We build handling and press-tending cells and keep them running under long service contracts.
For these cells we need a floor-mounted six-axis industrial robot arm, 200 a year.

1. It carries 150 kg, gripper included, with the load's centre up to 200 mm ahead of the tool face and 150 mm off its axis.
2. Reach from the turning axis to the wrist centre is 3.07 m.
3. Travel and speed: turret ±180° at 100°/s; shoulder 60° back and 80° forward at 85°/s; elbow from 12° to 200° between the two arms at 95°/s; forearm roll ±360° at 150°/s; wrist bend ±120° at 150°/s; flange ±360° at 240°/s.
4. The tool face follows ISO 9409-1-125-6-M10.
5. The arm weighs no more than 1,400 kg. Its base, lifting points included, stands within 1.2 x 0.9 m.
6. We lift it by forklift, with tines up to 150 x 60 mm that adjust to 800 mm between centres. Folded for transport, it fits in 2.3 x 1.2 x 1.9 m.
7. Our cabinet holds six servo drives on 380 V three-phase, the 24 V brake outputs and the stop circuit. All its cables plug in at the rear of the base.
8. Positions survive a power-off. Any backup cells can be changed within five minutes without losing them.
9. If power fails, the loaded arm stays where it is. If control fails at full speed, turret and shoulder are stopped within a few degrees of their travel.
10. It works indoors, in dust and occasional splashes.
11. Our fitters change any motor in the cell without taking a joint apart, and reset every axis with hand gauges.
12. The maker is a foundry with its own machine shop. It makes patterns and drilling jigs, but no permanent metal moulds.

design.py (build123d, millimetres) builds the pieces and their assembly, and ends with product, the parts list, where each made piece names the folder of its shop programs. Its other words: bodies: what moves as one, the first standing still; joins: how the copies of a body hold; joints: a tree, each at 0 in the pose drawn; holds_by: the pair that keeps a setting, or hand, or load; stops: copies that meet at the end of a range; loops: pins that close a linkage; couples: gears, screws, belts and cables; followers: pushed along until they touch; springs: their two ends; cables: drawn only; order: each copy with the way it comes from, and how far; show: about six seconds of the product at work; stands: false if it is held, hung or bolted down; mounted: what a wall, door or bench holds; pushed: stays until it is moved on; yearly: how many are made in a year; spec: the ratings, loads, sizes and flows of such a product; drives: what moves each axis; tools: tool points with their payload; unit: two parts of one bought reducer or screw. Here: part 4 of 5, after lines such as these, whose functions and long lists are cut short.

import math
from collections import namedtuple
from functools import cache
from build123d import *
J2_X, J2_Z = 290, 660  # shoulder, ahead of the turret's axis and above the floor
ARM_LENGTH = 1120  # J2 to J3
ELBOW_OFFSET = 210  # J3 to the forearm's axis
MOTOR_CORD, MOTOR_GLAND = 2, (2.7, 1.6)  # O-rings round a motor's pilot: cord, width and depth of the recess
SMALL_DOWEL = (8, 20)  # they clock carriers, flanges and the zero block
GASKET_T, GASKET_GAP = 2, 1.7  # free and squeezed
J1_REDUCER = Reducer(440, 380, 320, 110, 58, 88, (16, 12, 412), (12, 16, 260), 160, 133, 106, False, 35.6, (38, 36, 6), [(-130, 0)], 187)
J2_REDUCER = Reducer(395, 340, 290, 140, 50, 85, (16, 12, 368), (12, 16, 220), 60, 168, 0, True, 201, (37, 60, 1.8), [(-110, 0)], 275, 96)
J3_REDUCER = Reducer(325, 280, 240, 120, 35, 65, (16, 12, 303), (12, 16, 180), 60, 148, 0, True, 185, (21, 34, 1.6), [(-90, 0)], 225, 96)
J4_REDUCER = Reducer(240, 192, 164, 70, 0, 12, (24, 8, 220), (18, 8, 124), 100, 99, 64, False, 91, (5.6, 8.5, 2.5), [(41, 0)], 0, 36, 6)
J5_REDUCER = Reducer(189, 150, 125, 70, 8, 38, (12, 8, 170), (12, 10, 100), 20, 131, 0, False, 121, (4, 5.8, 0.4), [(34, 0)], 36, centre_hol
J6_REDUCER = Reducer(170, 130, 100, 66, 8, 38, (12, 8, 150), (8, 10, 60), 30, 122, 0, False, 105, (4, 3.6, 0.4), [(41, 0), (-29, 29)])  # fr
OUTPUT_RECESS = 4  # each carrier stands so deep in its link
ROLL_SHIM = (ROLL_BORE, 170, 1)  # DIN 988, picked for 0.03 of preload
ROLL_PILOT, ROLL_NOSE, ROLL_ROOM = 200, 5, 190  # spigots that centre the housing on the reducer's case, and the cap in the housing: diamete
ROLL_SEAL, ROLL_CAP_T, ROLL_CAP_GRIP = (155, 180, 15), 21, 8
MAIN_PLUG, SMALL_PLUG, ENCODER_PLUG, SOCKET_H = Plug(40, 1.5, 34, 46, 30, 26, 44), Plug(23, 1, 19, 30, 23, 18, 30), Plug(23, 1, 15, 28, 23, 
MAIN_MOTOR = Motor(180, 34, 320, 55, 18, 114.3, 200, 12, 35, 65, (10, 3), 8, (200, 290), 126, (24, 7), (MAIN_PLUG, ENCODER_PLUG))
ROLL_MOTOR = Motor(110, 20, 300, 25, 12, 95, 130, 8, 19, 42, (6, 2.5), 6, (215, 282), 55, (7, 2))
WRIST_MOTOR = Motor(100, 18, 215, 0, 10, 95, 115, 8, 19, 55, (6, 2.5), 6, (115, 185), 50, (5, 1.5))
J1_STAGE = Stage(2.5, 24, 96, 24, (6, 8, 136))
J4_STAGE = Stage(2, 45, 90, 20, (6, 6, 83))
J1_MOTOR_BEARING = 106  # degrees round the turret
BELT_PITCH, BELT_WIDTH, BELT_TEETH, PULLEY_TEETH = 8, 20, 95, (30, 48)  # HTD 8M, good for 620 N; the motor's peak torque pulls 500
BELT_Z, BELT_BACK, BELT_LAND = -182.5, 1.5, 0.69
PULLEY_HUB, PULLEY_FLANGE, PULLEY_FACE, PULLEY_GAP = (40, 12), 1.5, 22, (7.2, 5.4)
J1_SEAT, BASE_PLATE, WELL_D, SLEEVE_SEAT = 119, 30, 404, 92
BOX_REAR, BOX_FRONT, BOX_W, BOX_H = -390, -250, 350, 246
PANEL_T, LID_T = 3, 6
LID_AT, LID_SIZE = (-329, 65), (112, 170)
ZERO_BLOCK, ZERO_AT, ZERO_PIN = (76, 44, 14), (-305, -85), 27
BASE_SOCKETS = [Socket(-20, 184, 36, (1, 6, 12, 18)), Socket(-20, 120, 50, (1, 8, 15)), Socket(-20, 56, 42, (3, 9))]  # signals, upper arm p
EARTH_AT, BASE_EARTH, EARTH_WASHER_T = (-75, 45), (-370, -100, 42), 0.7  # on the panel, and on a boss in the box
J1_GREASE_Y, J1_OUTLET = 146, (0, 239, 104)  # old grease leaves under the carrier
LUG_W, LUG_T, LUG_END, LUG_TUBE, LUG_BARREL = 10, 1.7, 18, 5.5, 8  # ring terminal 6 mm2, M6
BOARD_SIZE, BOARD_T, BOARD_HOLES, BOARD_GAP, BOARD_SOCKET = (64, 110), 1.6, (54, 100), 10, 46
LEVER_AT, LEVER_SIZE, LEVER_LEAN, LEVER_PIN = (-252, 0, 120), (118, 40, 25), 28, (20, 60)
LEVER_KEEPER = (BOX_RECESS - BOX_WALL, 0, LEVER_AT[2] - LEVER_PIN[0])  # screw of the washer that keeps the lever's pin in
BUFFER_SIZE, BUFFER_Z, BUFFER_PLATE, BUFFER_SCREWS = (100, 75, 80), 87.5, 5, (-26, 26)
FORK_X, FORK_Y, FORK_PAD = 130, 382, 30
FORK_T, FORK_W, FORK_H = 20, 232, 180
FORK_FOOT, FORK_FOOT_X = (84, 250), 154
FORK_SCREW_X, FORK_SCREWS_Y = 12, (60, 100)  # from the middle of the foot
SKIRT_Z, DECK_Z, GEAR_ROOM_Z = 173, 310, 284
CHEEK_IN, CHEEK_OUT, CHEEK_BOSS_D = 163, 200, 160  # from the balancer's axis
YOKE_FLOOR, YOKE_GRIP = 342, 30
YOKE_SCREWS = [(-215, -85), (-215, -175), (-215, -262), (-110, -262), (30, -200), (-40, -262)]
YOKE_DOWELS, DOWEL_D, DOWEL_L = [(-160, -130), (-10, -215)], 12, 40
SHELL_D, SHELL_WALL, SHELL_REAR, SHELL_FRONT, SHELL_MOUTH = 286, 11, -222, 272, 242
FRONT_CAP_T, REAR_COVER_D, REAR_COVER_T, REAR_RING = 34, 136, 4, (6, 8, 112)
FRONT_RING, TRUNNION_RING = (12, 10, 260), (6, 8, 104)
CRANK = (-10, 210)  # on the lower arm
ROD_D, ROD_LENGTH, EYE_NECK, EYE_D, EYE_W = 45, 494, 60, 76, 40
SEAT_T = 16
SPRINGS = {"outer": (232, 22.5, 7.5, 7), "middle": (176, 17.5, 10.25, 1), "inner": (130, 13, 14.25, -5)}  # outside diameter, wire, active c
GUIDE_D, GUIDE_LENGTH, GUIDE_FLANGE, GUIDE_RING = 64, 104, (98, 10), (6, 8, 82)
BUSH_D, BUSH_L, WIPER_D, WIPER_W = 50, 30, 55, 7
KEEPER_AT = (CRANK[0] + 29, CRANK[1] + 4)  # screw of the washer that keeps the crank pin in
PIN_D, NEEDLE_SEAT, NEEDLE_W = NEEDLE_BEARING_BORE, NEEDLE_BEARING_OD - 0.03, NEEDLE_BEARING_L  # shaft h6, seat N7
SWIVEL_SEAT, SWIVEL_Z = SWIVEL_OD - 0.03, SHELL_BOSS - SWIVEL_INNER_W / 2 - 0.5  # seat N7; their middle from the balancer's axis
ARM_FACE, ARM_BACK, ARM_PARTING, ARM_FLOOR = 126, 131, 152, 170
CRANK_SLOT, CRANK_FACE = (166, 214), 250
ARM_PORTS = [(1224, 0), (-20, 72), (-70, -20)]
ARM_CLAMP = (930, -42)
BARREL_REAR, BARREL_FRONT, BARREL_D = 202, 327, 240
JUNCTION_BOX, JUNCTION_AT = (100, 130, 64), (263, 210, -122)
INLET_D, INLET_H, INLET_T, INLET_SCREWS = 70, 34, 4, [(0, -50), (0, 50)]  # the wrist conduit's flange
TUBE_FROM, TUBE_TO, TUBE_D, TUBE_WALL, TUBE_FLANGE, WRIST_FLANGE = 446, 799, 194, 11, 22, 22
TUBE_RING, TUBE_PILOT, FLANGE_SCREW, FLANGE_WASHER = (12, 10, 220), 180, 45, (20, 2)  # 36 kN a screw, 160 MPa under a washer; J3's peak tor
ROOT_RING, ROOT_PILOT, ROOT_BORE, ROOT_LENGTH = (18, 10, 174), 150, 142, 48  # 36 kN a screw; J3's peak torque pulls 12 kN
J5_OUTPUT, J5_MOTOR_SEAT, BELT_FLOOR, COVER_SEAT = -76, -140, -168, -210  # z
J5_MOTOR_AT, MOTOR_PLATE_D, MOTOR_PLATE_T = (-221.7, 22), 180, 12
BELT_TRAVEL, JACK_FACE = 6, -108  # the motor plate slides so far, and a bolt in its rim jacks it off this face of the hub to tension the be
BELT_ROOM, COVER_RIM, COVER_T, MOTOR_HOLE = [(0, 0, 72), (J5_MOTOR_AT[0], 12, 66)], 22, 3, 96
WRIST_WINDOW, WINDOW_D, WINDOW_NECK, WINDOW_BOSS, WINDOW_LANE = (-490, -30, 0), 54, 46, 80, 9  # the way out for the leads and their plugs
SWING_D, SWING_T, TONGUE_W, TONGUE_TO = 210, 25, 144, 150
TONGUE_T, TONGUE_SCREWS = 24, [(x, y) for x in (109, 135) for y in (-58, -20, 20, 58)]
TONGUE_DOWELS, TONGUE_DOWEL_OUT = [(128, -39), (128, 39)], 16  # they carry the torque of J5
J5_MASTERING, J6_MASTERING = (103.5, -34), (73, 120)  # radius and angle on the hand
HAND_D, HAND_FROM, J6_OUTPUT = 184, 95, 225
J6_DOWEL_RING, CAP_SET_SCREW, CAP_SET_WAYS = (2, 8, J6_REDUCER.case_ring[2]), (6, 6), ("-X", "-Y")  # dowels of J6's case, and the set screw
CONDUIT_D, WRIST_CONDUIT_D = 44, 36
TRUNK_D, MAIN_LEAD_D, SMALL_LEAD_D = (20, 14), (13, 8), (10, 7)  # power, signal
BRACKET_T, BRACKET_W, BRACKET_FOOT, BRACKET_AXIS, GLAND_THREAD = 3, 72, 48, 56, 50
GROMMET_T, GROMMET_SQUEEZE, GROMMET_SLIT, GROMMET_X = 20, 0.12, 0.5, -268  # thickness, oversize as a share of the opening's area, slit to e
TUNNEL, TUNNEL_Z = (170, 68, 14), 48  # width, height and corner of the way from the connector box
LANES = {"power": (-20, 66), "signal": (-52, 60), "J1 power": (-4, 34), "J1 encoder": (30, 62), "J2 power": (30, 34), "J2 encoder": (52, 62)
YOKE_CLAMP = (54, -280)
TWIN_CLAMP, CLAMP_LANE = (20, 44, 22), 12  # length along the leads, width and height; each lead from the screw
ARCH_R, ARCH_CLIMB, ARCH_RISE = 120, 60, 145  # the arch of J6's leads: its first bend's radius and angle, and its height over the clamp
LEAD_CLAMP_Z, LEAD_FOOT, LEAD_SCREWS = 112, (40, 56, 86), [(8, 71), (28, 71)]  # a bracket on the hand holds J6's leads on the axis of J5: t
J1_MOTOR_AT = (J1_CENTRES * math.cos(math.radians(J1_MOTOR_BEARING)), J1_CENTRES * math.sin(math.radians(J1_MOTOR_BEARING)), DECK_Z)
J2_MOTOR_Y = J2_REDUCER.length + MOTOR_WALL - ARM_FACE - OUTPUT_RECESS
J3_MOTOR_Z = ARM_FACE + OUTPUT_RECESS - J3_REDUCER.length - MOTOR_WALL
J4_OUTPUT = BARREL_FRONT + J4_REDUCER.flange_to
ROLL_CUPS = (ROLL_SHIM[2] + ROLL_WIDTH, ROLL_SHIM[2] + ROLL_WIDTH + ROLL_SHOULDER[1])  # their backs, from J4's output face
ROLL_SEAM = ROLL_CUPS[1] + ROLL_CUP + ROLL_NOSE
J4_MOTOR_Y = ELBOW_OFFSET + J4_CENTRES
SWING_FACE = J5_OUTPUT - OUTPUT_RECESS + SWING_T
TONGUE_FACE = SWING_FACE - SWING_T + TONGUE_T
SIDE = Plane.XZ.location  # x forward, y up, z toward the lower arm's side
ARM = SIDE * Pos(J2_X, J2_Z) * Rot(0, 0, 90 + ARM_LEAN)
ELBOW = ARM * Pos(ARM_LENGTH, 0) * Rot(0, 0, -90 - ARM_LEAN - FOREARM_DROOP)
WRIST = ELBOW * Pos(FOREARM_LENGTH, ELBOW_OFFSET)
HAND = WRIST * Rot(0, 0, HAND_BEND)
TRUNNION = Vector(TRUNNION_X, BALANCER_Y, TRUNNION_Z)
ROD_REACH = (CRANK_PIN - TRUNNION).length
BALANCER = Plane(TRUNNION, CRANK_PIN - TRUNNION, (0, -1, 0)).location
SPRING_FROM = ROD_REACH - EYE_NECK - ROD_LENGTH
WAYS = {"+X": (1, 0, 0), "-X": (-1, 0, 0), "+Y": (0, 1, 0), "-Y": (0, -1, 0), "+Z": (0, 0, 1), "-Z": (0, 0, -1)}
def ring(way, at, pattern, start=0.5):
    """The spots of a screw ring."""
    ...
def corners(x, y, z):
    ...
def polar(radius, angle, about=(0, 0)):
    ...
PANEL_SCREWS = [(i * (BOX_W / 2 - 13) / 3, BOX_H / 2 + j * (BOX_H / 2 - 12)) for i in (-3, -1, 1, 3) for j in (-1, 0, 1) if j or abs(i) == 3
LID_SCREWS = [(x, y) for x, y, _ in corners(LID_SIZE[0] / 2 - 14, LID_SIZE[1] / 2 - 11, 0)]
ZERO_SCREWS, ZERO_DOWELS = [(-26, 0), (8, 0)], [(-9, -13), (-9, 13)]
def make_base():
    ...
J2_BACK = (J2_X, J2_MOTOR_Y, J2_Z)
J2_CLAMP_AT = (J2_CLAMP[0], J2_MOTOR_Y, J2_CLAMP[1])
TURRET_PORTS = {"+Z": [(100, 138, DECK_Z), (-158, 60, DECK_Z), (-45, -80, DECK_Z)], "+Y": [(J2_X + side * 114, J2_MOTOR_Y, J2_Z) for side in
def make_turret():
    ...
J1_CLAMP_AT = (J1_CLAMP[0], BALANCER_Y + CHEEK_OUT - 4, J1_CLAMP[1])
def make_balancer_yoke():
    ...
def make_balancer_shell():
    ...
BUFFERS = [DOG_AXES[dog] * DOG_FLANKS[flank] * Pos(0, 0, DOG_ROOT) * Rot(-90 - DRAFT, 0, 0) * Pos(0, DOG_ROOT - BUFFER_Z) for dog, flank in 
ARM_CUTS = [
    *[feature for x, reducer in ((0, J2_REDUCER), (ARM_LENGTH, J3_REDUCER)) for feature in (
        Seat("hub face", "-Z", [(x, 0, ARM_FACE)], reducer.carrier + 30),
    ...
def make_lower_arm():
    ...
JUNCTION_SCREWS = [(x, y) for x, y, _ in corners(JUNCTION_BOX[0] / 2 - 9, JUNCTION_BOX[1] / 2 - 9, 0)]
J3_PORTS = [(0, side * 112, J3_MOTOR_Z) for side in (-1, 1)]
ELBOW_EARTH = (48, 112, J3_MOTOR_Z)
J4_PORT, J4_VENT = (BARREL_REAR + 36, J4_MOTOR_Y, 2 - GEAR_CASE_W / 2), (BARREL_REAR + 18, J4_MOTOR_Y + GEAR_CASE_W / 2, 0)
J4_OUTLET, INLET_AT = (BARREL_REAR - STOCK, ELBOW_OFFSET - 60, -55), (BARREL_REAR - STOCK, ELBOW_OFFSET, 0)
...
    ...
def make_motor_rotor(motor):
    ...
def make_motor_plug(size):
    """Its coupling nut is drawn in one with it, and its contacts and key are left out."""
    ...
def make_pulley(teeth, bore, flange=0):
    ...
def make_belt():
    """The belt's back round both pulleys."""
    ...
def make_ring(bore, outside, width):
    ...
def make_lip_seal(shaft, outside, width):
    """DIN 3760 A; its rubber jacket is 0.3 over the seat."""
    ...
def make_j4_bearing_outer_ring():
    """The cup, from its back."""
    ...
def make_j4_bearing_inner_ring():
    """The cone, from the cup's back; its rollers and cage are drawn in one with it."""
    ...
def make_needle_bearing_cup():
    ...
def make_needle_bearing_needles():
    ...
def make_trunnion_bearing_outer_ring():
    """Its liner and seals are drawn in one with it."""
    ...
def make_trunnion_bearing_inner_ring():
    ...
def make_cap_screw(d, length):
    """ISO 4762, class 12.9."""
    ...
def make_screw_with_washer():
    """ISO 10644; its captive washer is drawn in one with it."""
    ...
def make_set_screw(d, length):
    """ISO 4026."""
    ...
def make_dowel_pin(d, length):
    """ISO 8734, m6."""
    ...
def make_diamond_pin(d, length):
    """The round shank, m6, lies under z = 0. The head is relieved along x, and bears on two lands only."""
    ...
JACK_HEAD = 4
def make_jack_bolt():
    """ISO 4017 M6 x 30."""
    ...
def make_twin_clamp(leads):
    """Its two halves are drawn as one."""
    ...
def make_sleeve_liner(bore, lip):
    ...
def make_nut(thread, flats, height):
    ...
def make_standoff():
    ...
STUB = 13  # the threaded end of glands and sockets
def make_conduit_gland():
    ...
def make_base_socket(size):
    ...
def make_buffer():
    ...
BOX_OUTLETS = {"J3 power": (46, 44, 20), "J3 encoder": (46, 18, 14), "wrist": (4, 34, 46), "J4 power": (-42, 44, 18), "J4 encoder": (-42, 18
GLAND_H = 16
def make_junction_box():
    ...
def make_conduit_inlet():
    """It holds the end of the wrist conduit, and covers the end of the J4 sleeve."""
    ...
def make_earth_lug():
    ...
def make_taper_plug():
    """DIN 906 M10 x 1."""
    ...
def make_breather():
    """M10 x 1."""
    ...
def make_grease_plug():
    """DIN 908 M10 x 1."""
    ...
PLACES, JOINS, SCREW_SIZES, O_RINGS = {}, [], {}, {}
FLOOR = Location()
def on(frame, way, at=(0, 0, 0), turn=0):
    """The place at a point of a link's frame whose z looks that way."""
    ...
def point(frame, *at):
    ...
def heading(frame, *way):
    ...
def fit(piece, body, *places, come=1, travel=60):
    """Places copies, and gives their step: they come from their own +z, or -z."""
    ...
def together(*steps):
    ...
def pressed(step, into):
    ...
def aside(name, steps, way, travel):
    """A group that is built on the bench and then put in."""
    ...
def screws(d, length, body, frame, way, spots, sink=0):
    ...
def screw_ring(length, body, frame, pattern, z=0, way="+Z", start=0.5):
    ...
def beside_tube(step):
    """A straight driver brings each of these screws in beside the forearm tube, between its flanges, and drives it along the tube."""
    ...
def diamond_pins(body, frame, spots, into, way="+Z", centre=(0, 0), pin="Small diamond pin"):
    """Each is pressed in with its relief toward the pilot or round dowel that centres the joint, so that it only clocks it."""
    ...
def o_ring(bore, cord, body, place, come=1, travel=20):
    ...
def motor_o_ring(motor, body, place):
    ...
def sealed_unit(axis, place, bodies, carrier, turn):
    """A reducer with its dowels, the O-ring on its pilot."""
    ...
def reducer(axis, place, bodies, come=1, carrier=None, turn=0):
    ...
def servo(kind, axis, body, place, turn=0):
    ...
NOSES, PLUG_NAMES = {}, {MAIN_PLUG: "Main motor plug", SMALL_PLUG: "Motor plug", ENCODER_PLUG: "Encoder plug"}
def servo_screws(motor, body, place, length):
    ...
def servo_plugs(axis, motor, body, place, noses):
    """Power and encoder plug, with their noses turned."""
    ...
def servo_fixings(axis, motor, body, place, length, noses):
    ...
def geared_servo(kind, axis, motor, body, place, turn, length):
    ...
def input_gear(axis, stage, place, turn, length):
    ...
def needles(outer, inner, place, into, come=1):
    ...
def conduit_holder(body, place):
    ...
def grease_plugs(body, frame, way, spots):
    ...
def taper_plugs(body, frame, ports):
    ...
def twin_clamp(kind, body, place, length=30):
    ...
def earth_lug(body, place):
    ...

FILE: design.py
def forklift_frame(k, x, y):
    foot = Pos(x * FORK_FOOT_X, y * FORK_Y, FORK_PAD) * Rot(0, 0, 90 - 90 * x)
    frame = on(foot, "+X", (FORK_X - FORK_FOOT_X - FORK_T / 2, 0, FORK_T))
    JOINS.append([f"Fork frame-{k}", f"Fork foot-{k}", "weld"])  # MAG fillets on both sides
    return [*aside(f"forklift frame {k}", [fit("Fork foot", "base", foot), {**fit("Fork frame", "base", frame), "from": [0, 0, 1]}], [0, y, 0], 150),
            screws(16, 45, "base", FLOOR, "+Z", [(x * (FORK_FOOT_X + FORK_SCREW_X), y * (FORK_Y - inset), FORK_PAD + FORK_T) for inset in FORK_SCREWS_Y])]


CARRIER_Z = ARM_FACE + OUTPUT_RECESS
J1, J1_MOTOR = on(FLOOR, "-Z", (0, 0, J1_SEAT)), on(FLOOR, "-Z", J1_MOTOR_AT, 90)
J2, J2_MOTOR = SIDE * Pos(J2_X, J2_Z, CARRIER_Z), SIDE * Pos(J2_X, J2_Z, -J2_MOTOR_Y) * Rot(0, 0, 180)
J3, J3_MOTOR = ELBOW * Pos(0, 0, CARRIER_Z), ELBOW * Pos(0, 0, J3_MOTOR_Z) * Rot(0, 0, 90)
J4, J4_MOTOR = on(ELBOW, "+X", (J4_OUTPUT, ELBOW_OFFSET, 0)), on(ELBOW, "+X", (BARREL_REAR, J4_MOTOR_Y, 0), 90)
REAR_BEARING, FRONT_BEARING = (on(J4, way, (0, 0, z)) for way, z in zip(("-Z", "+Z"), ROLL_CUPS))
J1_MESH, J4_MESH = 180 / J1_STAGE.wheel - J1_MOTOR_BEARING, 180 / J4_STAGE.wheel  # each centre gear turns a gap to its pinion
J5, J5_PLATE = WRIST * Pos(0, 0, J5_OUTPUT), WRIST * Pos(*J5_MOTOR_AT, J5_MOTOR_SEAT)
J5_MOTOR = on(J5_PLATE, "-Z", (0, 0, MOTOR_PLATE_T), 90)

HAND_AXIS, TONGUE_PINS = on(HAND, "+X"), HAND * Pos(0, 0, TONGUE_FACE + DOWEL_L / 2 - TONGUE_DOWEL_OUT)
J6, J6_MOTOR = HAND_AXIS * Pos(0, 0, J6_OUTPUT), HAND_AXIS * Pos(0, 0, HAND_FROM) * Rot(0, 0, -90)
J2_ON_ARM, J3_ON_ARM = ARM * Pos(0, 0, CARRIER_Z), ARM * Pos(ARM_LENGTH, 0, CARRIER_Z)
TUBE = on(ELBOW, "+X", (TUBE_FROM, ELBOW_OFFSET, 0))
PISTON, CAP = on(BALANCER, "+X", (SPRING_FROM, 0, 0)), on(BALANCER, "+X", (SHELL_FRONT, 0, 0))
EYE, REAR_COVER = BALANCER * Pos(ROD_REACH, 0, -EYE_W / 2), on(BALANCER, "-X", (SHELL_REAR, 0, 0))
TRUNNIONS = [on(FLOOR, way, TRUNNION) * Pos(0, 0, CHEEK_OUT) for way in ("-Y", "+Y")]
PANEL, LID = on(FLOOR, "+X", (BOX_REAR - GASKET_GAP - PANEL_T, 0, 0)), Pos(*LID_AT, BOX_H + GASKET_GAP)
BOARD = on(LID, "-Z", (0, 0, -BOARD_GAP))
JUNCTION, INLET = on(ELBOW, "-Z", JUNCTION_AT), on(ELBOW, "-X", INLET_AT)
PANEL_LUG, BASE_LUG, ELBOW_LUG = (place * Pos(0, 0, EARTH_WASHER_T) for place in (on(PANEL, "+Z", (*EARTH_AT, PANEL_T), 90), on(FLOOR, "-X", BASE_EARTH, -90), on(ELBOW, "-Z", ELBOW_EARTH)))
J1_LEADS, J2_LEADS = on(FLOOR, "+Y", J1_CLAMP_AT, -150), on(FLOOR, "+Y", J2_CLAMP_AT)
HAND_LEADS = on(HAND, "+Y", (0, LEAD_LEG, LEAD_CLAMP_Z), 90)
LEVER, JACK = on(FLOOR, "+X", LEVER_AT), on(WRIST, "+X", (JACK_FACE - JACK_HEAD, J5_MOTOR_AT[1], J5_MOTOR_SEAT + MOTOR_PLATE_T / 2))
YOKE_BRACKET, ARM_BRACKET = Pos(*YOKE_CLAMP, YOKE_FLOOR), on(ARM, "+Z", (*ARM_CLAMP, ARM_FLOOR - 4), 180)
SOCKET_NAMES = [("Base socket", "Socket nut"), ("Power socket M50", "Gland nut"), ("Power socket M42", "Socket nut M42")]
PULLEY_MIDDLE = PULLEY_HUB[1] + PULLEY_FLANGE + PULLEY_FACE / 2
MOTOR_PULLEY, INPUT_PULLEY = on(WRIST, "-Z", (*J5_MOTOR_AT, BELT_Z + PULLEY_MIDDLE), 90), WRIST * Pos(0, 0, BELT_Z - PULLEY_MIDDLE) * Rot(0, 0, 90)

ORDER = [
    # Base and turret
    fit("Base", "base", FLOOR),
    pressed(fit("J1 sleeve", "base", FLOOR), "Base-1"),
    pressed(fit("Sleeve liner", "base", on(FLOOR, "-Z", (0, 0, J1_SLEEVE_ENDS[0])), travel=30), "J1 sleeve-1"),
    pressed(fit("Base grommet", "base", on(FLOOR, "+X", (GROMMET_X, 0, TUNNEL_Z)), travel=100), "Base-1"),
    {**fit("Stop lever", "stop lever", LEVER * Pos(0, 0, -LEVER_SIZE[2] / 2) * Rot(0, 0, -LEVER_LEAN)), "from": [0, 0, 1], "travel": 150},
    pressed(fit("Lever pin", "base", on(FLOOR, "+X", (LEVER_KEEPER[0] + LEVER_PIN[1] / 2 + 0.3, *LEVER_AT[1:])), come=-1, travel=70), "Base-1"),
    fit("J4 end washer", "base", on(FLOOR, "-X", LEVER_KEEPER), travel=20),  # the same washer keeps the lever's pin in
    screws(6, 12, "base", FLOOR, "-X", [LEVER_KEEPER], -WASHER_T),
    pressed(fit("Small dowel", "base", Pos(*ZERO_AT, BOX_H) * Pos(*ZERO_DOWELS[0]), travel=20), "Base-1"),
    *diamond_pins("base", Pos(*ZERO_AT, BOX_H), ZERO_DOWELS[1:], "Base-1", centre=ZERO_DOWELS[0]),
    fit("Zero block", "base", Pos(*ZERO_AT, BOX_H), travel=20),
    screws(8, 16, "base", Pos(*ZERO_AT, BOX_H), "+Z", [(x, y, ZERO_BLOCK[2]) for x, y in ZERO_SCREWS], 9),
    *earth_lug("base", BASE_LUG),
    screws(6, 12, "base", BASE_LUG, "+Z", [(0, 0, LUG_T)]),
    *taper_plugs("base", FLOOR, {"+Y": [Vector(J1_OUTLET) - Vector(0, 1, 0)]}),
    o_ring(12, MOTOR_CORD, "base", Pos(0, J1_GREASE_Y, J1_SEAT - MOTOR_GLAND[1] + MOTOR_CORD / 2)),
    fit("Lid gasket", "base", Pos(*LID_AT, BOX_H), travel=20),
    *aside("battery lid", [
        fit("Battery lid", "base", LID),
        fit("Standoff", "base", *[on(LID, "-Z", (x, y, 0)) for x, y in BOARD_SPOTS]),
        fit("Battery board", "base", BOARD),
        screws(3, 6, "base", BOARD, "+Z", [(x, y, BOARD_T) for x, y in BOARD_SPOTS]),
    ], [0, 0, 1], 50),
    screws(6, 16, "base", LID, "+Z", [(x, y, LID_T) for x, y in LID_SCREWS]),
    *aside("turret", [
        fit("Turret", "turret", FLOOR),
        pressed(fit("Lip seal 100", "turret", on(FLOOR, "-Z", (0, 0, GEAR_ROOM_Z + 15)), travel=140), "Turret-1"),
        *aside("J1 reducer", [*sealed_unit("J1", J1, ("turret", "base", "J1 input"), None, J1_MESH), *input_gear("J1", J1_STAGE, J1, J1_MESH, 25)], heading(J1), 180),
        screw_ring(40, "turret", J1, J1_REDUCER.case_ring, -J1_REDUCER.flange_from - case_sink(J1_REDUCER)),
    ], [0, 0, 1], 260),
    screw_ring(55, "base", J1, J1_REDUCER.carrier_ring, BASE_PLATE),
    pressed(fit("Sleeve liner", "base", Pos(0, 0, J1_SLEEVE_ENDS[1]), travel=30), "J1 sleeve-1"),
    *grease_plugs("turret", FLOOR, "+Z", TURRET_PORTS["+Z"]),
    motor_o_ring(MAIN_MOTOR, "turret", J1_MOTOR),
    *geared_servo("Main", "J1", MAIN_MOTOR, "turret", J1_MOTOR, 90 - J1_MOTOR_BEARING, 20),
    *servo_fixings("J1", MAIN_MOTOR, "turret", J1_MOTOR, 35, (0, 0)),
    pressed(fit("Dowel pin", "turret", Pos(*YOKE_DOWELS[0], DECK_Z)), "Turret-1"),
    *diamond_pins("turret", Pos(0, 0, DECK_Z), YOKE_DOWELS[1:], "Turret-1", centre=YOKE_DOWELS[0], pin="Diamond pin"),
    fit("Balancer yoke", "turret", FLOOR, travel=100),
    screws(16, 50, "turret", FLOOR, "+Z", [(x, y, DECK_Z + YOKE_GRIP) for x, y in YOKE_SCREWS]),
    *conduit_holder("turret", YOKE_BRACKET),
    *twin_clamp("Main", "turret", J1_LEADS),
    # Lower arm with both of its reducers
    *aside("lower arm", [
        fit("Lower arm", "lower arm", ARM),
        *[step for place in BUFFERS for step in (fit("Buffer", "lower arm", ARM * place, travel=20), screws(8, 16, "lower arm", ARM * place, "+Z", [(x, 0, BUFFER_PLATE) for x in BUFFER_SCREWS]))],
        *reducer("J2", J2, ("turret", "lower arm", "J2 rotor"), -1, J2_ON_ARM, 180),
        screw_ring(120, "lower arm", J2_ON_ARM, J2_REDUCER.carrier_ring, -J2_REDUCER.grip, "-Z"),
        *reducer("J3", J3, ("elbow", "lower arm", "J3 rotor"), -1, J3_ON_ARM, 90),
        screw_ring(120, "lower arm", J3_ON_ARM, J3_REDUCER.carrier_ring, -J3_REDUCER.grip, "-Z"),
        *grease_plugs("lower arm", ARM, "+Z", [(x, y, ARM_FLOOR + 12) for x, y in ARM_PORTS]),
        *conduit_holder("lower arm", ARM_BRACKET),
    ], [0, -1, 0], 500),
    screws(12, 100, "turret", FLOOR, "+Y", ring("+Y", J2_BACK, J2_REDUCER.case_ring), 13),
    pressed(fit("Lip seal 60", "turret", J2_MOTOR * Pos(0, 0, 12), come=-1), "Turret-1"),
    *grease_plugs("turret", FLOOR, "+Y", TURRET_PORTS["+Y"]),
    servo("Main", "J2", "turret", J2_MOTOR),
    *servo_fixings("J2", MAIN_MOTOR, "turret", J2_MOTOR, 35, (-130, -130)),
    *twin_clamp("Main", "turret", J2_LEADS),
    # Balancer: the eye is torqued against the rod's flats on the bench. The unit is closed in a press, and the seat screw tightened through the rear
    # opening with the eye held parallel to the trunnions; the spring seat then rests on the rear wall. It is pinned with the lower arm upright and the
    # seat jacked 5 forward from the ring of the rear cover; the order shows it in the shipping pose
    *aside("balancer", [
        fit("Balancer shell", "balancer", BALANCER),
        *[pressed(together(*[fit(f"Trunnion bearing {part} ring", body, on(BALANCER, way) * Pos(0, 0, SWIVEL_Z)) for part, body in (("outer", "balancer"), ("inner", "turret"))]), "Balancer shell-1") for way in ("+Z", "-Z")],
        fit("Spring seat", "balancer rod", PISTON, travel=400),
        *[fit(f"{name.title()} spring", "balancer", PISTON * Pos(0, 0, -step), travel=560) for name, (*_, step) in SPRINGS.items()],
        *aside("balancer cap", [
            fit("Balancer cap", "balancer", CAP),
            fit("Rod guide", "balancer", CAP, come=-1),
            screw_ring(25, "balancer", CAP, GUIDE_RING, GUIDE_BACK, "-Z"),
            *[pressed(fit("Rod bush", "balancer", CAP * Pos(0, 0, GUIDE_LEVELS[k]), come=come), "Rod guide-1") for k, come in ((0, -1), (2, 1))],
            pressed(fit("Rod wiper", "balancer", CAP * Pos(0, 0, GUIDE_LEVELS[3])), "Rod guide-1"),
            *aside("rod", [
                fit("Rod eye", "balancer rod", EYE),
                needles("balancer rod", "lower arm", EYE, "Rod eye-1", -1),
                needles("balancer rod", "lower arm", EYE * Pos(0, 0, NEEDLE_W), "Rod eye-1"),
                fit("Balancer rod", "balancer rod", PISTON, come=-1, travel=40),
            ], heading(PISTON), 300),
        ], heading(CAP), 320),
        screw_ring(40, "balancer", CAP, FRONT_RING, FRONT_CAP_T - 16),
        screws(20, 55, "balancer rod", PISTON, "-Z", [(0, 0, -SEAT_T)]),
        fit("Balancer cover", "balancer", REAR_COVER),
        screw_ring(20, "balancer", REAR_COVER, REAR_RING, REAR_COVER_T),
    ], heading(REAR_COVER), 700),
    *[step for place in TRUNNIONS for step in (fit("Trunnion", "turret", place, travel=70), screw_ring(20, "turret", place, TRUNNION_RING, TRUNNION_CAP_T - 4))],
    fit("Crank pin", "lower arm", ARM * Pos(*CRANK), travel=120),
    fit("J4 end washer", "lower arm", ARM * Pos(*KEEPER_AT, CRANK_FACE), travel=20),  # the same washer keeps the crank pin in
    screws(6, 12, "lower arm", ARM, "+Z", [(*KEEPER_AT, CRANK_FACE + WASHER_T)]),
    # Elbow
    *aside("elbow", [
        fit("Elbow housing", "elbow", ELBOW),
        pressed(fit("Lip seal 60", "elbow", on(ELBOW, "+X", (BARREL_REAR + 5, ELBOW_OFFSET, 0)), travel=150), "Elbow housing-1"),
    ], [0, 1, 0], 200),
    screw_ring(100, "elbow", ELBOW, J3_REDUCER.case_ring, J3_MOTOR_Z + 13, "-Z"),
    pressed(fit("Lip seal 60", "elbow", J3_MOTOR * Pos(0, 0, 12), come=-1), "Elbow housing-1"),
    *grease_plugs("elbow", ELBOW, "-Z", [*J3_PORTS, J4_PORT]),
    servo("Main", "J3", "elbow", J3_MOTOR),
    *servo_fixings("J3", MAIN_MOTOR, "elbow", J3_MOTOR, 35, (0, 0)),
    # Forearm: it stands on its flange while spindle, bearings and reducer are stacked on it
    *aside("forearm", [
        fit("Forearm tube", "forearm", TUBE),
        *[step for dowel, way in zip(TUBE_DOWELS, ("-Z", "+Z")) for step in diamond_pins("forearm", TUBE, [dowel], "Forearm tube-1", way)],
        *aside("forearm adapter", [
            fit("Forearm adapter", "forearm", J4),
            pressed(fit("J4 sleeve", "forearm", J4, come=-1), "Forearm adapter-1"),
            *[pressed(fit("J4 sleeve liner", "forearm", on(J4, way, (0, 0, z)), travel=110), "J4 sleeve-1") for way, z in zip(("-Z", "+Z"), J4_SLEEVE_ENDS)],
        ], heading(REAR_BEARING), 40),
        screw_ring(45, "forearm", J4, ROOT_RING, ADAPTER_FLANGE + ROOT_RING[1] + 1, "-Z"),
        *aside("J4 seal cap", [
            fit("J4 seal cap", "elbow", J4),
            pressed(fit("Lip seal 155", "elbow", on(J4, "-Z", (0, 0, ROLL_SEAL_BACK))), "J4 seal cap-1"),
            o_ring(ROLL_PILOT, MOTOR_CORD, "elbow", J4 * Pos(0, 0, ROLL_SEAM - MOTOR_CORD / 2), -1),
        ], heading(REAR_BEARING), 250),
        pressed(fit("J4 bearing inner ring", "forearm", FRONT_BEARING, come=-1, travel=250), "Forearm adapter-1"),
        *aside("J4 bearing housing", [
            fit("J4 bearing housing", "elbow", J4),
            *[pressed(fit("J4 bearing outer ring", "elbow", place), "J4 bearing housing-1") for place in (FRONT_BEARING, REAR_BEARING)],
        ], heading(REAR_BEARING), 250),
        pressed(fit("J4 bearing inner ring", "forearm", REAR_BEARING, travel=250), "Forearm adapter-1"),
        fit("J4 bearing shim", "forearm", J4, come=-1, travel=250),
        o_ring(ROLL_PILOT, MOTOR_CORD, "elbow", J4 * Pos(0, 0, MOTOR_CORD / 2), -1, 250),
        *reducer("J4", J4, ("elbow", "forearm", "J4 input"), -1, turn=J4_MESH),
        screw_ring(50, "forearm", J4, J4_REDUCER.carrier_ring, -J4_REDUCER.grip, "-Z"),
        *input_gear("J4", J4_STAGE, J4, J4_MESH, 20),
    ], heading(J4), 220),
    *beside_tube(screw_ring(100, "elbow", J4, J4_REDUCER.case_ring, ROLL_SEAM + ROLL_CAP_GRIP)),  # 23 kN a screw; J3's peak torque pulls 7.5 kN
    *taper_plugs("elbow", ELBOW, {"-X": [J4_OUTLET]}),
    fit("Breather", "elbow", on(ELBOW, "+Y", J4_VENT), travel=20),
    fit("Conduit inlet", "elbow", INLET, travel=20),
    screws(6, 12, "elbow", INLET, "+Z", [(x, y, INLET_T) for x, y in INLET_SCREWS]),
    motor_o_ring(ROLL_MOTOR, "elbow", J4_MOTOR),
    *geared_servo("Roll", "J4", ROLL_MOTOR, "elbow", J4_MOTOR, 90, 16),
    *servo_fixings("J4", ROLL_MOTOR, "elbow", J4_MOTOR, 25, (180, 180)),
    *earth_lug("elbow", ELBOW_LUG),
    screws(6, 12, "elbow", ELBOW_LUG, "+Z", [(0, 0, LUG_T)]),
    fit("Junction box", "elbow", JUNCTION),
    screws(6, 20, "elbow", JUNCTION, "+Z", [(x, y, 8) for x, y in JUNCTION_SCREWS]),
    # Wrist
    fit("Centring ring", "forearm", TUBE * Pos(0, 0, TUBE_LENGTH)),
    fit("Wrist body", "forearm", WRIST) | {"from": heading(TUBE)},
    *beside_tube(fit("Screw with washer", "forearm", *[on(TUBE, "-Z", spot) for spot in ring("-Z", (0, 0, TUBE_LENGTH - TUBE_FLANGE - FLANGE_WASHER[1]), TUBE_RING, 0)], travel=FLANGE_SCREW + 10)),
    pressed(fit("Wrist grommet", "forearm", on(WRIST, "+X", WRIST_WINDOW), travel=120), "Wrist body-1"),
    *reducer("J5", J5, ("forearm", "hand", "J5 input"), 1, HAND * Pos(0, 0, J5_OUTPUT), 90),
    screw_ring(35, "forearm", J5, J5_REDUCER.case_ring, -J5_REDUCER.flange_from - case_sink(J5_REDUCER)),
    *taper_plugs("forearm", WRIST, {"+Y": [J5_INLET]}),
    *taper_plugs("forearm", J5, {"-Y": [outlet(J5_REDUCER, "-Y")]}),
    pressed(fit("Lip seal 20", "forearm", WRIST * Pos(*J5_SEAL) * Pos(0, 0, J5_SEAL_GAP), come=-1), "Wrist body-1"),
    pressed(together(*[fit(f"J5 bearing {part} ring", body, WRIST * Pos(0, 0, BELT_FLOOR), come=-1) for part, body in (("outer", "forearm"), ("inner", "J5 input"))]), "Wrist body-1"),
    fit("Pulley key", "J5 input", on(INPUT_PULLEY, "+X", (J5_REDUCER.hub / 2 - 3.5, 0, 14), 90), travel=10),
    fit("Input pulley", "J5 input", INPUT_PULLEY, come=-1),
    fit("Set screw M5x10", "J5 input", on(INPUT_PULLEY, "+Y", (0, J5_REDUCER.hub / 2 + 10, PULLEY_HUB[1] / 2)), travel=14),
    *aside("J5 motor", [
        fit("Motor plate", "forearm", J5_PLATE),
        fit("Jack nut", "forearm", on(J5_PLATE, "+X", (MOTOR_PLATE_D / 2, 0, MOTOR_PLATE_T / 2))),
        fit("Jack bolt", "forearm", JACK),
        servo("Wrist", "J5", "forearm", J5_MOTOR),
        servo_screws(WRIST_MOTOR, "forearm", J5_MOTOR, 20),
        fit("Motor pulley", "J5 rotor", MOTOR_PULLEY),
        fit("Set screw M5x10", "J5 rotor", on(MOTOR_PULLEY, "+Y", (0, WRIST_MOTOR.shaft / 2 + 10, PULLEY_HUB[1] / 2)), travel=14),
    ], heading(WRIST), 100),
    fit("Timing belt", "forearm", WRIST * Pos(0, 0, BELT_Z), come=-1),  # it slides onto the unflanged input pulley while the plate is loose
    screw_ring(16, "forearm", J5_PLATE, PLATE_RING, MOTOR_PLATE_T - 7, start=PLATE_START),
    servo_plugs("J5", WRIST_MOTOR, "forearm", J5_MOTOR, (0, 0)),
    fit("Belt cover", "forearm", WRIST * Pos(0, 0, COVER_SEAT - COVER_T), come=-1),
    screws(5, 16, "forearm", WRIST, "-Z", [(x, y, COVER_SEAT - COVER_T) for x, y in COVER_SCREWS]),
    # Hand
    *aside("hand", [
        fit("Hand housing", "hand", HAND_AXIS),
        pressed(fit("Lip seal 30", "hand", HAND_AXIS * Pos(0, 0, J6_SEAL - 7), come=-1), "Hand housing-1"),
        *diamond_pins("hand", HAND_AXIS, J6_DOWELS, "Hand housing-1"),
        *reducer("J6", J6, ("hand", "flange", "J6 rotor"), turn=-90),
        screw_ring(50, "hand", HAND_AXIS, J6_REDUCER.case_ring, J6_FLANGE),  # on the steel flange; at 23 kN a screw, friction carries 3 kN m
        fit("Hand cap", "hand", HAND_AXIS),
        *[fit("Set screw M6x6", "hand", on(HAND_AXIS, way, (0, 0, CAP_SET_Z)) * Pos(0, 0, J6_REDUCER.flange / 2 + CAP_SET_SCREW[1]), travel=14) for way in CAP_SET_WAYS],
        fit("Tool flange", "flange", HAND_AXIS),
        screw_ring(20, "flange", HAND_AXIS, J6_REDUCER.carrier_ring, PILOT_FLOOR - 11),
        *taper_plugs("hand", HAND_AXIS, {"-X": [J6_INLET]}),
        *taper_plugs("hand", J6, {"+X": [outlet(J6_REDUCER, "+X")]}),
        pressed(fit("Dowel pin", "hand", TONGUE_PINS * Pos(*TONGUE_DOWELS[0]), come=-1), "Hand housing-1"),
        *diamond_pins("hand", TONGUE_PINS, TONGUE_DOWELS[1:], "Hand housing-1", "-Z", TONGUE_DOWELS[0], "Diamond pin"),
        fit("Swing plate", "hand", HAND * Pos(0, 0, SWING_FACE - SWING_T), come=-1),
        screws(12, 35, "hand", HAND, "-Z", [(x, y, SWING_FACE - SWING_T) for x, y in TONGUE_SCREWS], 13),
    ], heading(WRIST), 250),
    screw_ring(30, "hand", HAND, J5_REDUCER.carrier_ring, SWING_FACE - 11),
    servo("Wrist", "J6", "hand", J6_MOTOR),
    *servo_fixings("J6", WRIST_MOTOR, "hand", J6_MOTOR, 25, (180, 180)),
    fit("Lead bracket", "hand", HAND),
    screws(6, 16, "hand", HAND, "-X", [(HAND_FROM - BRACKET_T, y, z) for y, z in LEAD_SCREWS]),
    *twin_clamp("Wrist", "hand", HAND_LEADS, 35),
    fit("Clamp nut", "hand", on(HAND_LEADS, "-Z", (0, 0, -BRACKET_T)), travel=20),
    # Connector panel and forklift frames
    fit("Panel gasket", "base", on(FLOOR, "+X", (BOX_REAR - GASKET_T, 0, 0)), come=-1),
    *aside("connector panel", [
        fit("Connector panel", "base", PANEL),
        *[step for socket, (name, nut) in zip(BASE_SOCKETS, SOCKET_NAMES) for step in (
            fit(name, "base", on(PANEL, "-Z", (socket.y, socket.z, 0), 180)), fit(nut, "base", PANEL * Pos(socket.y, socket.z, PANEL_T)))],
        screws(6, 12, "base", PANEL, "-Z", [(*EARTH_AT, 0)]),
        *earth_lug("base", PANEL_LUG),
        fit("Earth nut", "base", PANEL_LUG * Pos(0, 0, LUG_T)),
    ], [-1, 0, 0], 60),
    screws(6, 16, "base", PANEL, "-Z", [(y, z, 0) for y, z in PANEL_SCREWS]),
    *[step for k, (x, y, _) in enumerate(corners(1, 1, 0), 1) for step in forklift_frame(k, x, y)],
]
JOINS.append(["J5 bearing inner ring-1", "J5 reducer input-1", "press"])


def run(body, frame, *stations):
    """Stations on one body, each (x, y, z) with the way the cable heads there."""
    return [[body, point(frame, *at), heading(frame, *WAYS.get(way, way))] for *at, way in stations]


def into_plug(body, axis, k):
    return run(body, NOSES[axis][k], (0, 0, 0, "-X"))


def from_socket(k, y=0, z=0):
    return run("base", PANEL, (BASE_SOCKETS[k].y + y, BASE_SOCKETS[k].z + z, STUB + 10, "+Z"))


def from_box(outlet):
    return run("elbow", JUNCTION, (-JUNCTION_BOX[0] / 2 - GLAND_H, *BOX_OUTLETS[outlet][:2], "-X"))


def up_j1(lane, x, y):
    """From the grommet in the tunnel round a slack loop under the base, then up the lined sleeve. It lies loose as far as its clamp, with over a metre to twist in."""
    side = math.copysign(1, y)
    return (run("base", FLOOR, *[(GROMMET_X + along, *LANES[lane], "+X") for along in (0, GROMMET_T)], (-80, side * (178 + x), 34, "+X"), (x, side * 98, 18, (0, -side, 0)), (x, y, 84, "+Z"))
            + run("turret", FLOOR, (x, y, J1_SLEEVE_ENDS[1] + 4, "+Z")))


def through_clamp(body, place, k):
    return run(body, place, *[(end * TWIN_CLAMP[0] / 2, (2 * k - 1) * CLAMP_LANE, TWIN_CLAMP[2] / 2, "+X") for end in (-1, 1)])


def across_j5(k):
    """A free arch from the grommet, over the J5 motor and down the axis into the clamp on the hand. It twists 180 degrees a metre, and bends on no less than 120."""
    x, y, z = WRIST_WINDOW[0] + GROMMET_T, WRIST_WINDOW[1] + WINDOW_LANE, (2 * k - 1) * WINDOW_LANE
    (run_on, rise), top = polar(ARCH_R, ARCH_CLIMB - 90, (0, ARCH_R)), LEAD_CLAMP_Z + TWIN_CLAMP[0] / 2 + ARCH_RISE + z
    climb = Vector(1, 0, 0).rotate(Axis.Y, -ARCH_CLIMB)
    return run("forearm", WRIST, (x + run_on, y, z + rise, tuple(climb)), (-ARCH_RISE, -z, top, "+X")) + through_clamp("hand", HAND_LEADS, k)


def into_lug(body, place):
    return run(body, place, (LUG_END, 0, LUG_TUBE / 2, "-X"))


def down_forearm(y, z):
    """Through the lined J4 sleeve to the grommet at the wrist. A lead lies loose in the conduit too, and so has 1.8 metres from the junction box to twist in."""
    return run("elbow", J4, *[(6 * y, 6 * z, along, "+Z") for along in (INLET_AT[0] - 10 - J4_OUTPUT, ADAPTER_WEB)]) + run("forearm", on(WRIST, "+X", WRIST_WINDOW), *[(y * WINDOW_LANE, z * WINDOW_LANE, along, "+Z") for along in (0, GROMMET_T)])


def cable(d, *runs, finish="black rubber"):
    return {"d": d, "finish": finish, "through": [station for stations in runs for station in stations]}


GLAND_MOUTH = -BRACKET_T - 36
CABLES = [
    # Power and signal trunks of J3 to J6, as far as the gland on the yoke
    cable(TRUNK_D[0], from_socket(1), up_j1("power", -14, -22), run("turret", FLOOR, (-44, -84, 394, (-0.4, -1, 0)), (-70, -190, 380, "-Y")), run("turret", YOKE_BRACKET, (GLAND_MOUTH, -8, BRACKET_AXIS, "+X"))),
    cable(TRUNK_D[1], from_socket(0, -5), run("base", FLOOR, (-320, -46, 120, (0.05, -0.2, -1))), up_j1("signal", 12, -27), run("turret", FLOOR, (-14, -80, 380, (-0.5, -1, 0)), (-46, -190, 372, "-Y")), run("turret", YOKE_BRACKET, (GLAND_MOUTH, 11, BRACKET_AXIS, "+X"))),
    # Both trunks in their conduit: a loop at J2, loose through the lower arm, whose hollow takes up its slack, and an arch over the elbow to the junction box
    cable(CONDUIT_D, run("turret", YOKE_BRACKET, (GLAND_MOUTH, 0, BRACKET_AXIS, "+X"), (20, 0, BRACKET_AXIS, "+X")), run("turret", FLOOR, (310, -312, 412, (1, -0.35, 0.9))),
          run("lower arm", ARM, (129, -76, 249, (1, -0.05, -0.45)), (156, -79, 240, (1, -0.1, -0.25)), (500, -70, 222, "+X")), run("lower arm", ARM_BRACKET, (30, 0, BRACKET_AXIS, "-X"), (GLAND_MOUTH, 0, BRACKET_AXIS, "-X")),
          run("lower arm", ARM, (1014, -41, 229, (1, 0.1, 0.3))), run("elbow", ELBOW, (41, 363, 235, (0.4, 1, -0.55)), (158, 480, 42, (0.5, 0, -0.9))),
          run("elbow", JUNCTION, (0, -JUNCTION_BOX[1] / 2 - GLAND_H, JUNCTION_BOX[2] / 2, "+Y")), finish="#2b2927 plastic"),
    # J1 and J2: power with brake, then encoder
    cable(MAIN_LEAD_D[0], from_socket(2, -5, -5), up_j1("J1 power", -28, 4), run("turret", FLOOR, (-90, 14, 384, (-1, 0, 0.3))), through_clamp("turret", J1_LEADS, 0), run("turret", FLOOR, (-223, 42, 491, (0.35, 0.6, 0.7))), into_plug("turret", "J1", 0)),
    cable(MAIN_LEAD_D[1], from_socket(0, 6, -4), run("base", FLOOR, (-320, 12, 120, (0.1, 0.3, -1))), up_j1("J1 encoder", -15, 24), run("turret", FLOOR, (-80, 28, 404, (-1, 0, 0.3))), through_clamp("turret", J1_LEADS, 1), run("turret", FLOOR, (-246, 30, 530, (0.2, 0.2, 1))), into_plug("turret", "J1", 1)),

    cable(MAIN_LEAD_D[0], from_socket(2, 5, 5), up_j1("J2 power", 26, 16), run("turret", FLOOR, (80, 72, 480, (0.7, 0.2, 0.8))), through_clamp("turret", J2_LEADS, 0), run("turret", FLOOR, (340, 140, 530, (0, 1, -0.35))), into_plug("turret", "J2", 0)),
    cable(MAIN_LEAD_D[1], from_socket(0, 6, 4), run("base", FLOOR, (-316, 28, 124, (0.1, 0.4, -1))), up_j1("J2 encoder", 8, 30), run("turret", FLOOR, (84, 82, 466, (0.7, 0.2, 0.7))), through_clamp("turret", J2_LEADS, 1), run("turret", FLOOR, (372, 180, 504, "+Y")), into_plug("turret", "J2", 1)),
    # J3 and J4, from the junction box
    cable(MAIN_LEAD_D[0], from_box("J3 power"), run("elbow", ELBOW, (-50, 122, -226, (-1, -0.2, 0))), into_plug("elbow", "J3", 0)),
    cable(MAIN_LEAD_D[1], from_box("J3 encoder"), run("elbow", ELBOW, (110, 126, -190, (-0.8, -0.2, -0.7)), (-70, 112, -316, (-1, -0.2, -0.1))), into_plug("elbow", "J3", 1)),
    cable(SMALL_LEAD_D[0], from_box("J4 power"), run("elbow", ELBOW, (60, 262, -140, (-1, 0, 0.5))), into_plug("elbow", "J4", 0)),
    cable(SMALL_LEAD_D[1], from_box("J4 encoder"), run("elbow", ELBOW, (-10, 248, -120, (-1, 0, 0.3))), into_plug("elbow", "J4", 1)),
    # The four wrist leads in their conduit, round to the inlet behind the J4 sleeve
    cable(WRIST_CONDUIT_D, from_box("wrist"), run("elbow", ELBOW, (-18, 162, -248, (-1, -0.1, 0)), (-143, 170, -124, (0, 0.25, 1)), (-16, ELBOW_OFFSET, 0, "+X"), (INLET_AT[0] - 10, ELBOW_OFFSET, 0, "+X")), finish="#2b2927 plastic"),
    # J5 and J6, in robot cable that bears 360 degrees of twist a metre
    cable(SMALL_LEAD_D[0], down_forearm(-1, -1), run("forearm", WRIST, (-390, -39, -9, "+X"), (-334, -46, -13, "+X")), into_plug("forearm", "J5", 0)),
    cable(SMALL_LEAD_D[1], down_forearm(-1, 1), run("forearm", WRIST, (-416, -39, 9, "+X"), (-330, -42, 48, (1, 0, 0.3))), into_plug("forearm", "J5", 1)),
    cable(SMALL_LEAD_D[0], down_forearm(1, -1), across_j5(0), run("hand", HAND, (-4, 36.5, 66, (-0.4, 0.91, -0.1))), into_plug("hand", "J6", 0)),
    cable(SMALL_LEAD_D[1], down_forearm(1, 1), across_j5(1), run("hand", HAND, (-51, 36.5, 66, (-0.73, 0.68, 0.2))), into_plug("hand", "J6", 1)),
    # Earth leads, and the two-core battery lead with a loop for lifting the lid
    cable(5, from_socket(2, -7, 6), run("base", FLOOR, (-342, -56, 90, (0, -1, 0.8)), (-356, -92, 102, (-1, -0.6, -0.3))), into_lug("base", BASE_LUG), finish="green plastic"),
    cable(5, from_socket(1, -14), run("base", FLOOR, (-350, -56, 116, (0, -1, -0.3)), (-368, -76, 100, (-1, 0, -0.7))), into_lug("base", PANEL_LUG), finish="green plastic"),
    cable(5, from_box("earth"), into_lug("elbow", ELBOW_LUG), finish="green plastic"),
    cable(3, from_socket(0, 0, 9), run("base", FLOOR, (-350, 20, 190, "+Y"), (-345, 120, 150, "-Z"), (-330, 80, 120, "-Y")), run("base", BOARD, (0, BOARD_SOCKET, BOARD_T + 7, "-Z")), finish="red plastic"),
]


def copies(name, piece):
    return [place * piece for place in PLACES[name]]


if __name__ == "__main__":
    assembly = Compound(children=[
        *copies("Base", make_base()),  # Base
        *copies("J1 sleeve", make_j1_sleeve()),  # J1 sleeve
        *copies("Sleeve liner", make_sleeve_liner(J1_SLEEVE_BORE, 8)),  # Sleeve liner
        *copies("Stop lever", make_stop_lever()),  # Stop lever
        *copies("Lever pin", make_dowel_pin(*LEVER_PIN)),  # Lever pin
        *copies("Small dowel", make_dowel_pin(*SMALL_DOWEL)),  # Small dowel
        *copies("Small diamond pin", make_diamond_pin(*SMALL_DOWEL)),  # Small diamond pin
        *copies("Toothed washer", make_ring(6.4, 11, EARTH_WASHER_T)),  # Toothed washer
        *copies("O-ring 12x2", make_o_ring(12, 2)),  # O-ring 12x2
        *copies("Lid gasket", make_lid_gasket()),  # Lid gasket
        *copies("Base grommet", make_base_grommet()),  # Base grommet
        *copies("Zero block", make_zero_block()),  # Zero block
        *copies("Battery lid", make_battery_lid()),  # Battery lid
        *copies("Standoff", make_standoff()),  # Standoff
        *copies("Battery board", make_battery_board()),  # Battery board
        *copies("Turret", make_turret()),  # Turret
        *copies("Lip seal 100", make_lip_seal(100, 120, 12)),  # Lip seal 100
        *copies("J1 reducer case", make_reducer_case(J1_REDUCER)),  # J1 reducer case
        *copies("J1 reducer carrier", make_reducer_carrier(J1_REDUCER, J1_GREASE_WAYS)),  # J1 reducer carrier
        *copies("J1 reducer input", make_reducer_input(J1_REDUCER, stage=J1_STAGE)),  # J1 reducer input
        *copies("O-ring 375x3", make_o_ring(375, 3)),  # O-ring 375x3
        *copies("O-ring 187x3", make_o_ring(187, 3)),  # O-ring 187x3
        *copies("J1 centre gear", make_j1_centre_gear()),  # J1 centre gear
        *copies("Sealing ring", make_ring(10.2, 14, 1)),  # Sealing ring
        *copies("Grease plug", make_grease_plug()),  # Grease plug
        *copies("O-ring 114x2", make_o_ring(114, 2)),  # O-ring 114x2
        *copies("Main motor stator", make_motor_stator(MAIN_MOTOR)),  # Main motor stator
        *copies("Main motor rotor", make_motor_rotor(MAIN_MOTOR)),  # Main motor rotor
        *copies("J1 pinion", make_j1_pinion()),  # J1 pinion
        *copies("J1 end washer", make_j1_end_washer()),  # J1 end washer
        *copies("Main motor plug", make_motor_plug(MAIN_PLUG)),  # Main motor plug
        *copies("Motor plug", make_motor_plug(SMALL_PLUG)),  # Motor plug
        *copies("Encoder plug", make_motor_plug(ENCODER_PLUG)),  # Encoder plug
        *copies("Buffer", make_buffer()),  # Buffer
        *copies("Dowel pin", make_dowel_pin(DOWEL_D, DOWEL_L)),  # Dowel pin
        *copies("Diamond pin", make_diamond_pin(DOWEL_D, DOWEL_L)),  # Diamond pin
        *copies("Balancer yoke", make_balancer_yoke()),  # Balancer yoke
        *copies("Conduit bracket", make_conduit_bracket()),  # Conduit bracket
        *copies("Conduit gland", make_conduit_gland()),  # Conduit gland
        *copies("Gland nut", make_nut(GLAND_THREAD, 60, 7)),  # Gland nut
        *copies("Main lead clamp", make_twin_clamp(MAIN_LEAD_D)),  # Main lead clamp
        *copies("Lower arm", make_lower_arm()),  # Lower arm
        *copies("J2 reducer case", make_reducer_case(J2_REDUCER)),  # J2 reducer case
        *copies("J2 reducer carrier", make_reducer_carrier(J2_REDUCER, J2_GREASE_WAYS)),  # J2 reducer carrier
        *copies("J2 reducer input", make_reducer_input(J2_REDUCER, MAIN_MOTOR)),  # J2 reducer input
        *copies("O-ring 335x3", make_o_ring(335, 3)),  # O-ring 335x3
        *copies("O-ring 275x3", make_o_ring(275, 3)),  # O-ring 275x3
        *copies("J3 reducer case", make_reducer_case(J3_REDUCER)),  # J3 reducer case
        *copies("J3 reducer carrier", make_reducer_carrier(J3_REDUCER, J3_GREASE_WAYS)),  # J3 reducer carrier
        *copies("J3 reducer input", make_reducer_input(J3_REDUCER, MAIN_MOTOR)),  # J3 reducer input
        *copies("O-ring 225x3", make_o_ring(225, 3)),  # O-ring 225x3
        *copies("Lip seal 60", make_lip_seal(60, 80, 8)),  # Lip seal 60
        *copies("Balancer shell", make_balancer_shell()),  # Balancer shell
        *copies("Trunnion bearing outer ring", make_trunnion_bearing_outer_ring()),  # Trunnion bearing outer ring
        *copies("Trunnion bearing inner ring", make_trunnion_bearing_inner_ring()),  # Trunnion bearing inner ring
        *copies("Needle bearing cup", make_needle_bearing_cup()),  # Needle bearing cup
        *copies("Needle bearing needles", make_needle_bearing_needles()),  # Needle bearing needles
        *copies("Spring seat", make_spring_seat()),  # Spring seat
        *copies("Balancer rod", make_balancer_rod()),  # Balancer rod
        *copies("Outer spring", make_outer_spring()),  # Outer spring
        *copies("Middle spring", make_middle_spring()),  # Middle spring
        *copies("Inner spring", make_inner_spring()),  # Inner spring
        *copies("Balancer cap", make_balancer_cap()),  # Balancer cap
        *copies("Rod guide", make_rod_guide()),  # Rod guide
        *copies("Rod bush", make_ring(ROD_D, BUSH_D + 0.08, BUSH_L)),  # Rod bush
        *copies("Rod wiper", make_lip_seal(ROD_D, WIPER_D, WIPER_W)),  # Rod wiper
        *copies("Rod eye", make_rod_eye()),  # Rod eye
        *copies("Balancer cover", make_balancer_cover()),  # Balancer cover
        *copies("Trunnion", make_trunnion()),  # Trunnion
        *copies("Crank pin", make_crank_pin()),  # Crank pin
        *copies("J4 end washer", make_j4_end_washer()),  # J4 end washer
        *copies("Elbow housing", make_elbow_housing()),  # Elbow housing
        *copies("J4 reducer case", make_reducer_case(J4_REDUCER)),  # J4 reducer case
        *copies("J4 reducer carrier", make_reducer_carrier(J4_REDUCER)),  # J4 reducer carrier
        *copies("J4 reducer input", make_reducer_input(J4_REDUCER, stage=J4_STAGE)),  # J4 reducer input
        *copies("J4 bearing outer ring", make_j4_bearing_outer_ring()),  # J4 bearing outer ring
        *copies("J4 bearing inner ring", make_j4_bearing_inner_ring()),  # J4 bearing inner ring
        *copies("J4 bearing shim", make_ring(*ROLL_SHIM)),  # J4 bearing shim
        *copies("J4 bearing housing", make_j4_bearing_housing()),  # J4 bearing housing
        *copies("J4 seal cap", make_j4_seal_cap()),  # J4 seal cap
        *copies("Lip seal 155", make_lip_seal(*ROLL_SEAL)),  # Lip seal 155
        *copies("O-ring 200x2", make_o_ring(200, 2)),  # O-ring 200x2
        *copies("Breather", make_breather()),  # Breather
        *copies("J4 centre gear", make_j4_centre_gear()),  # J4 centre gear
        *copies("Taper plug", make_taper_plug()),  # Taper plug
        *copies("Conduit inlet", make_conduit_inlet()),  # Conduit inlet
        *copies("O-ring 95x2", make_o_ring(95, 2)),  # O-ring 95x2
        *copies("Roll motor stator", make_motor_stator(ROLL_MOTOR)),  # Roll motor stator
        *copies("Roll motor rotor", make_motor_rotor(ROLL_MOTOR)),  # Roll motor rotor
        *copies("J4 pinion", make_j4_pinion()),  # J4 pinion
        *copies("Earth lug", make_earth_lug()),  # Earth lug
        *copies("Junction box", make_junction_box()),  # Junction box
        *copies("Forearm adapter", make_forearm_adapter()),  # Forearm adapter
        *copies("J4 sleeve", make_j4_sleeve()),  # J4 sleeve
        *copies("J4 sleeve liner", make_sleeve_liner(J4_SLEEVE_BORE, 3)),  # J4 sleeve liner
        *copies("Forearm tube", make_forearm_tube()),  # Forearm tube
        *copies("Centring ring", make_centring_ring()),  # Centring ring
        *copies("Wrist body", make_wrist_body()),  # Wrist body
        *copies("Screw with washer", make_screw_with_washer()),  # Screw with washer
        *copies("Wrist grommet", make_wrist_grommet()),  # Wrist grommet
        *copies("J5 reducer case", make_reducer_case(J5_REDUCER, "-Y")),  # J5 reducer case
        *copies("J5 reducer carrier", make_reducer_carrier(J5_REDUCER)),  # J5 reducer carrier
        *copies("J5 reducer input", make_reducer_input(J5_REDUCER)),  # J5 reducer input
        *copies("O-ring 145x3", make_o_ring(145, 3)),  # O-ring 145x3
        *copies("O-ring 36x3", make_o_ring(36, 3)),  # O-ring 36x3
        *copies("Lip seal 20", make_lip_seal(20, 35, 6)),  # Lip seal 20
        *copies("J5 bearing outer ring", make_ring(27.1, 42, 12)),  # J5 bearing outer ring
        *copies("J5 bearing inner ring", make_ring(19.99, 27, 12)),  # J5 bearing inner ring
        *copies("Pulley key", make_pulley_key()),  # Pulley key
        *copies("Input pulley", make_pulley(PULLEY_TEETH[1], J5_REDUCER.hub)),  # Input pulley
        *copies("Set screw M5x10", make_set_screw(5, 10)),  # Set screw M5x10
        *copies("Set screw M6x6", make_set_screw(*CAP_SET_SCREW)),  # Set screw M6x6
        *copies("Motor plate", make_motor_plate()),  # Motor plate
        *copies("Jack nut", make_nut(6, 10, 3)),  # Jack nut
        *copies("Jack bolt", make_jack_bolt()),  # Jack bolt
        *copies("Wrist motor stator", make_motor_stator(WRIST_MOTOR)),  # Wrist motor stator
        *copies("Wrist motor rotor", make_motor_rotor(WRIST_MOTOR)),  # Wrist motor rotor
        *copies("Motor pulley", make_pulley(PULLEY_TEETH[0], WRIST_MOTOR.shaft, PULLEY_FLANGE)),  # Motor pulley
        *copies("Timing belt", make_belt()),  # Timing belt
        *copies("Belt cover", make_belt_cover()),  # Belt cover
        *copies("Hand housing", make_hand_housing()),  # Hand housing
        *copies("Lip seal 30", make_lip_seal(30, 47, 7)),  # Lip seal 30
        *copies("J6 reducer case", make_reducer_case(J6_REDUCER, "+X", [polar(*J6_MASTERING)], J6_DOWELS)),  # J6 reducer case
        *copies("J6 reducer carrier", make_reducer_carrier(J6_REDUCER)),  # J6 reducer carrier
        *copies("J6 reducer input", make_reducer_input(J6_REDUCER, WRIST_MOTOR)),  # J6 reducer input
        *copies("O-ring 125x3", make_o_ring(125, 3)),  # O-ring 125x3
        *copies("Hand cap", make_hand_cap()),  # Hand cap
        *copies("Tool flange", make_tool_flange()),  # Tool flange
        *copies("Swing plate", make_swing_plate()),  # Swing plate
        *copies("Wrist lead clamp", make_twin_clamp(SMALL_LEAD_D)),  # Wrist lead clamp
        *copies("Lead bracket", make_lead_bracket()),  # Lead bracket
        *copies("Clamp nut", make_nut(6, 10, 5.2)),  # Clamp nut
        *copies("Panel gasket", make_panel_gasket()),  # Panel gasket
        *copies("Connector panel", make_connector_panel()),  # Connector panel
        *copies("Base socket", make_base_socket(BASE_SOCKETS[0])),  # Base socket
        *copies("Socket nut", make_nut(BASE_SOCKETS[0].thread, 46, 6)),  # Socket nut
        *copies("Power socket M50", make_base_socket(BASE_SOCKETS[1])),  # Power socket M50
        *copies("Power socket M42", make_base_socket(BASE_SOCKETS[2])),  # Power socket M42
        *copies("Socket nut M42", make_nut(BASE_SOCKETS[2].thread, 50, 6)),  # Socket nut M42
        *copies("Earth nut", make_nut(6, 10, 5.2)),  # Earth nut
        *copies("Fork foot", make_fork_foot()),  # Fork foot
        *copies("Fork frame", make_fork_frame()),  # Fork frame
        *copies("Screw M3x6", make_cap_screw(3, 6)),  # Screw M3x6
        *copies("Screw M5x16", make_cap_screw(5, 16)),  # Screw M5x16
        *copies("Screw M6x12", make_cap_screw(6, 12)),  # Screw M6x12
        *copies("Screw M6x16", make_cap_screw(6, 16)),  # Screw M6x16
        *copies("Screw M6x20", make_cap_screw(6, 20)),  # Screw M6x20
        *copies("Screw M6x30", make_cap_screw(6, 30)),  # Screw M6x30
        *copies("Screw M6x35", make_cap_screw(6, 35)),  # Screw M6x35
        *copies("Screw M8x16", make_cap_screw(8, 16)),  # Screw M8x16
        *copies("Screw M8x20", make_cap_screw(8, 20)),  # Screw M8x20
        *copies("Screw M8x25", make_cap_screw(8, 25)),  # Screw M8x25
        *copies("Screw M8x35", make_cap_screw(8, 35)),  # Screw M8x35
        *copies("Screw M8x50", make_cap_screw(8, 50)),  # Screw M8x50
        *copies("Screw M8x100", make_cap_screw(8, 100)),  # Screw M8x100
        *copies("Screw M10x20", make_cap_screw(10, 20)),  # Screw M10x20
        *copies("Screw M10x30", make_cap_screw(10, 30)),  # Screw M10x30
        *copies("Screw M10x40", make_cap_screw(10, 40)),  # Screw M10x40
        *copies("Screw M10x45", make_cap_screw(10, 45)),  # Screw M10x45
        *copies("Screw M12x35", make_cap_screw(12, 35)),  # Screw M12x35
        *copies("Screw M12x40", make_cap_screw(12, 40)),  # Screw M12x40
        *copies("Screw M12x100", make_cap_screw(12, 100)),  # Screw M12x100
        *copies("Screw M16x45", make_cap_screw(16, 45)),  # Screw M16x45
        *copies("Screw M16x50", make_cap_screw(16, 50)),  # Screw M16x50
        *copies("Screw M16x55", make_cap_screw(16, 55)),  # Screw M16x55
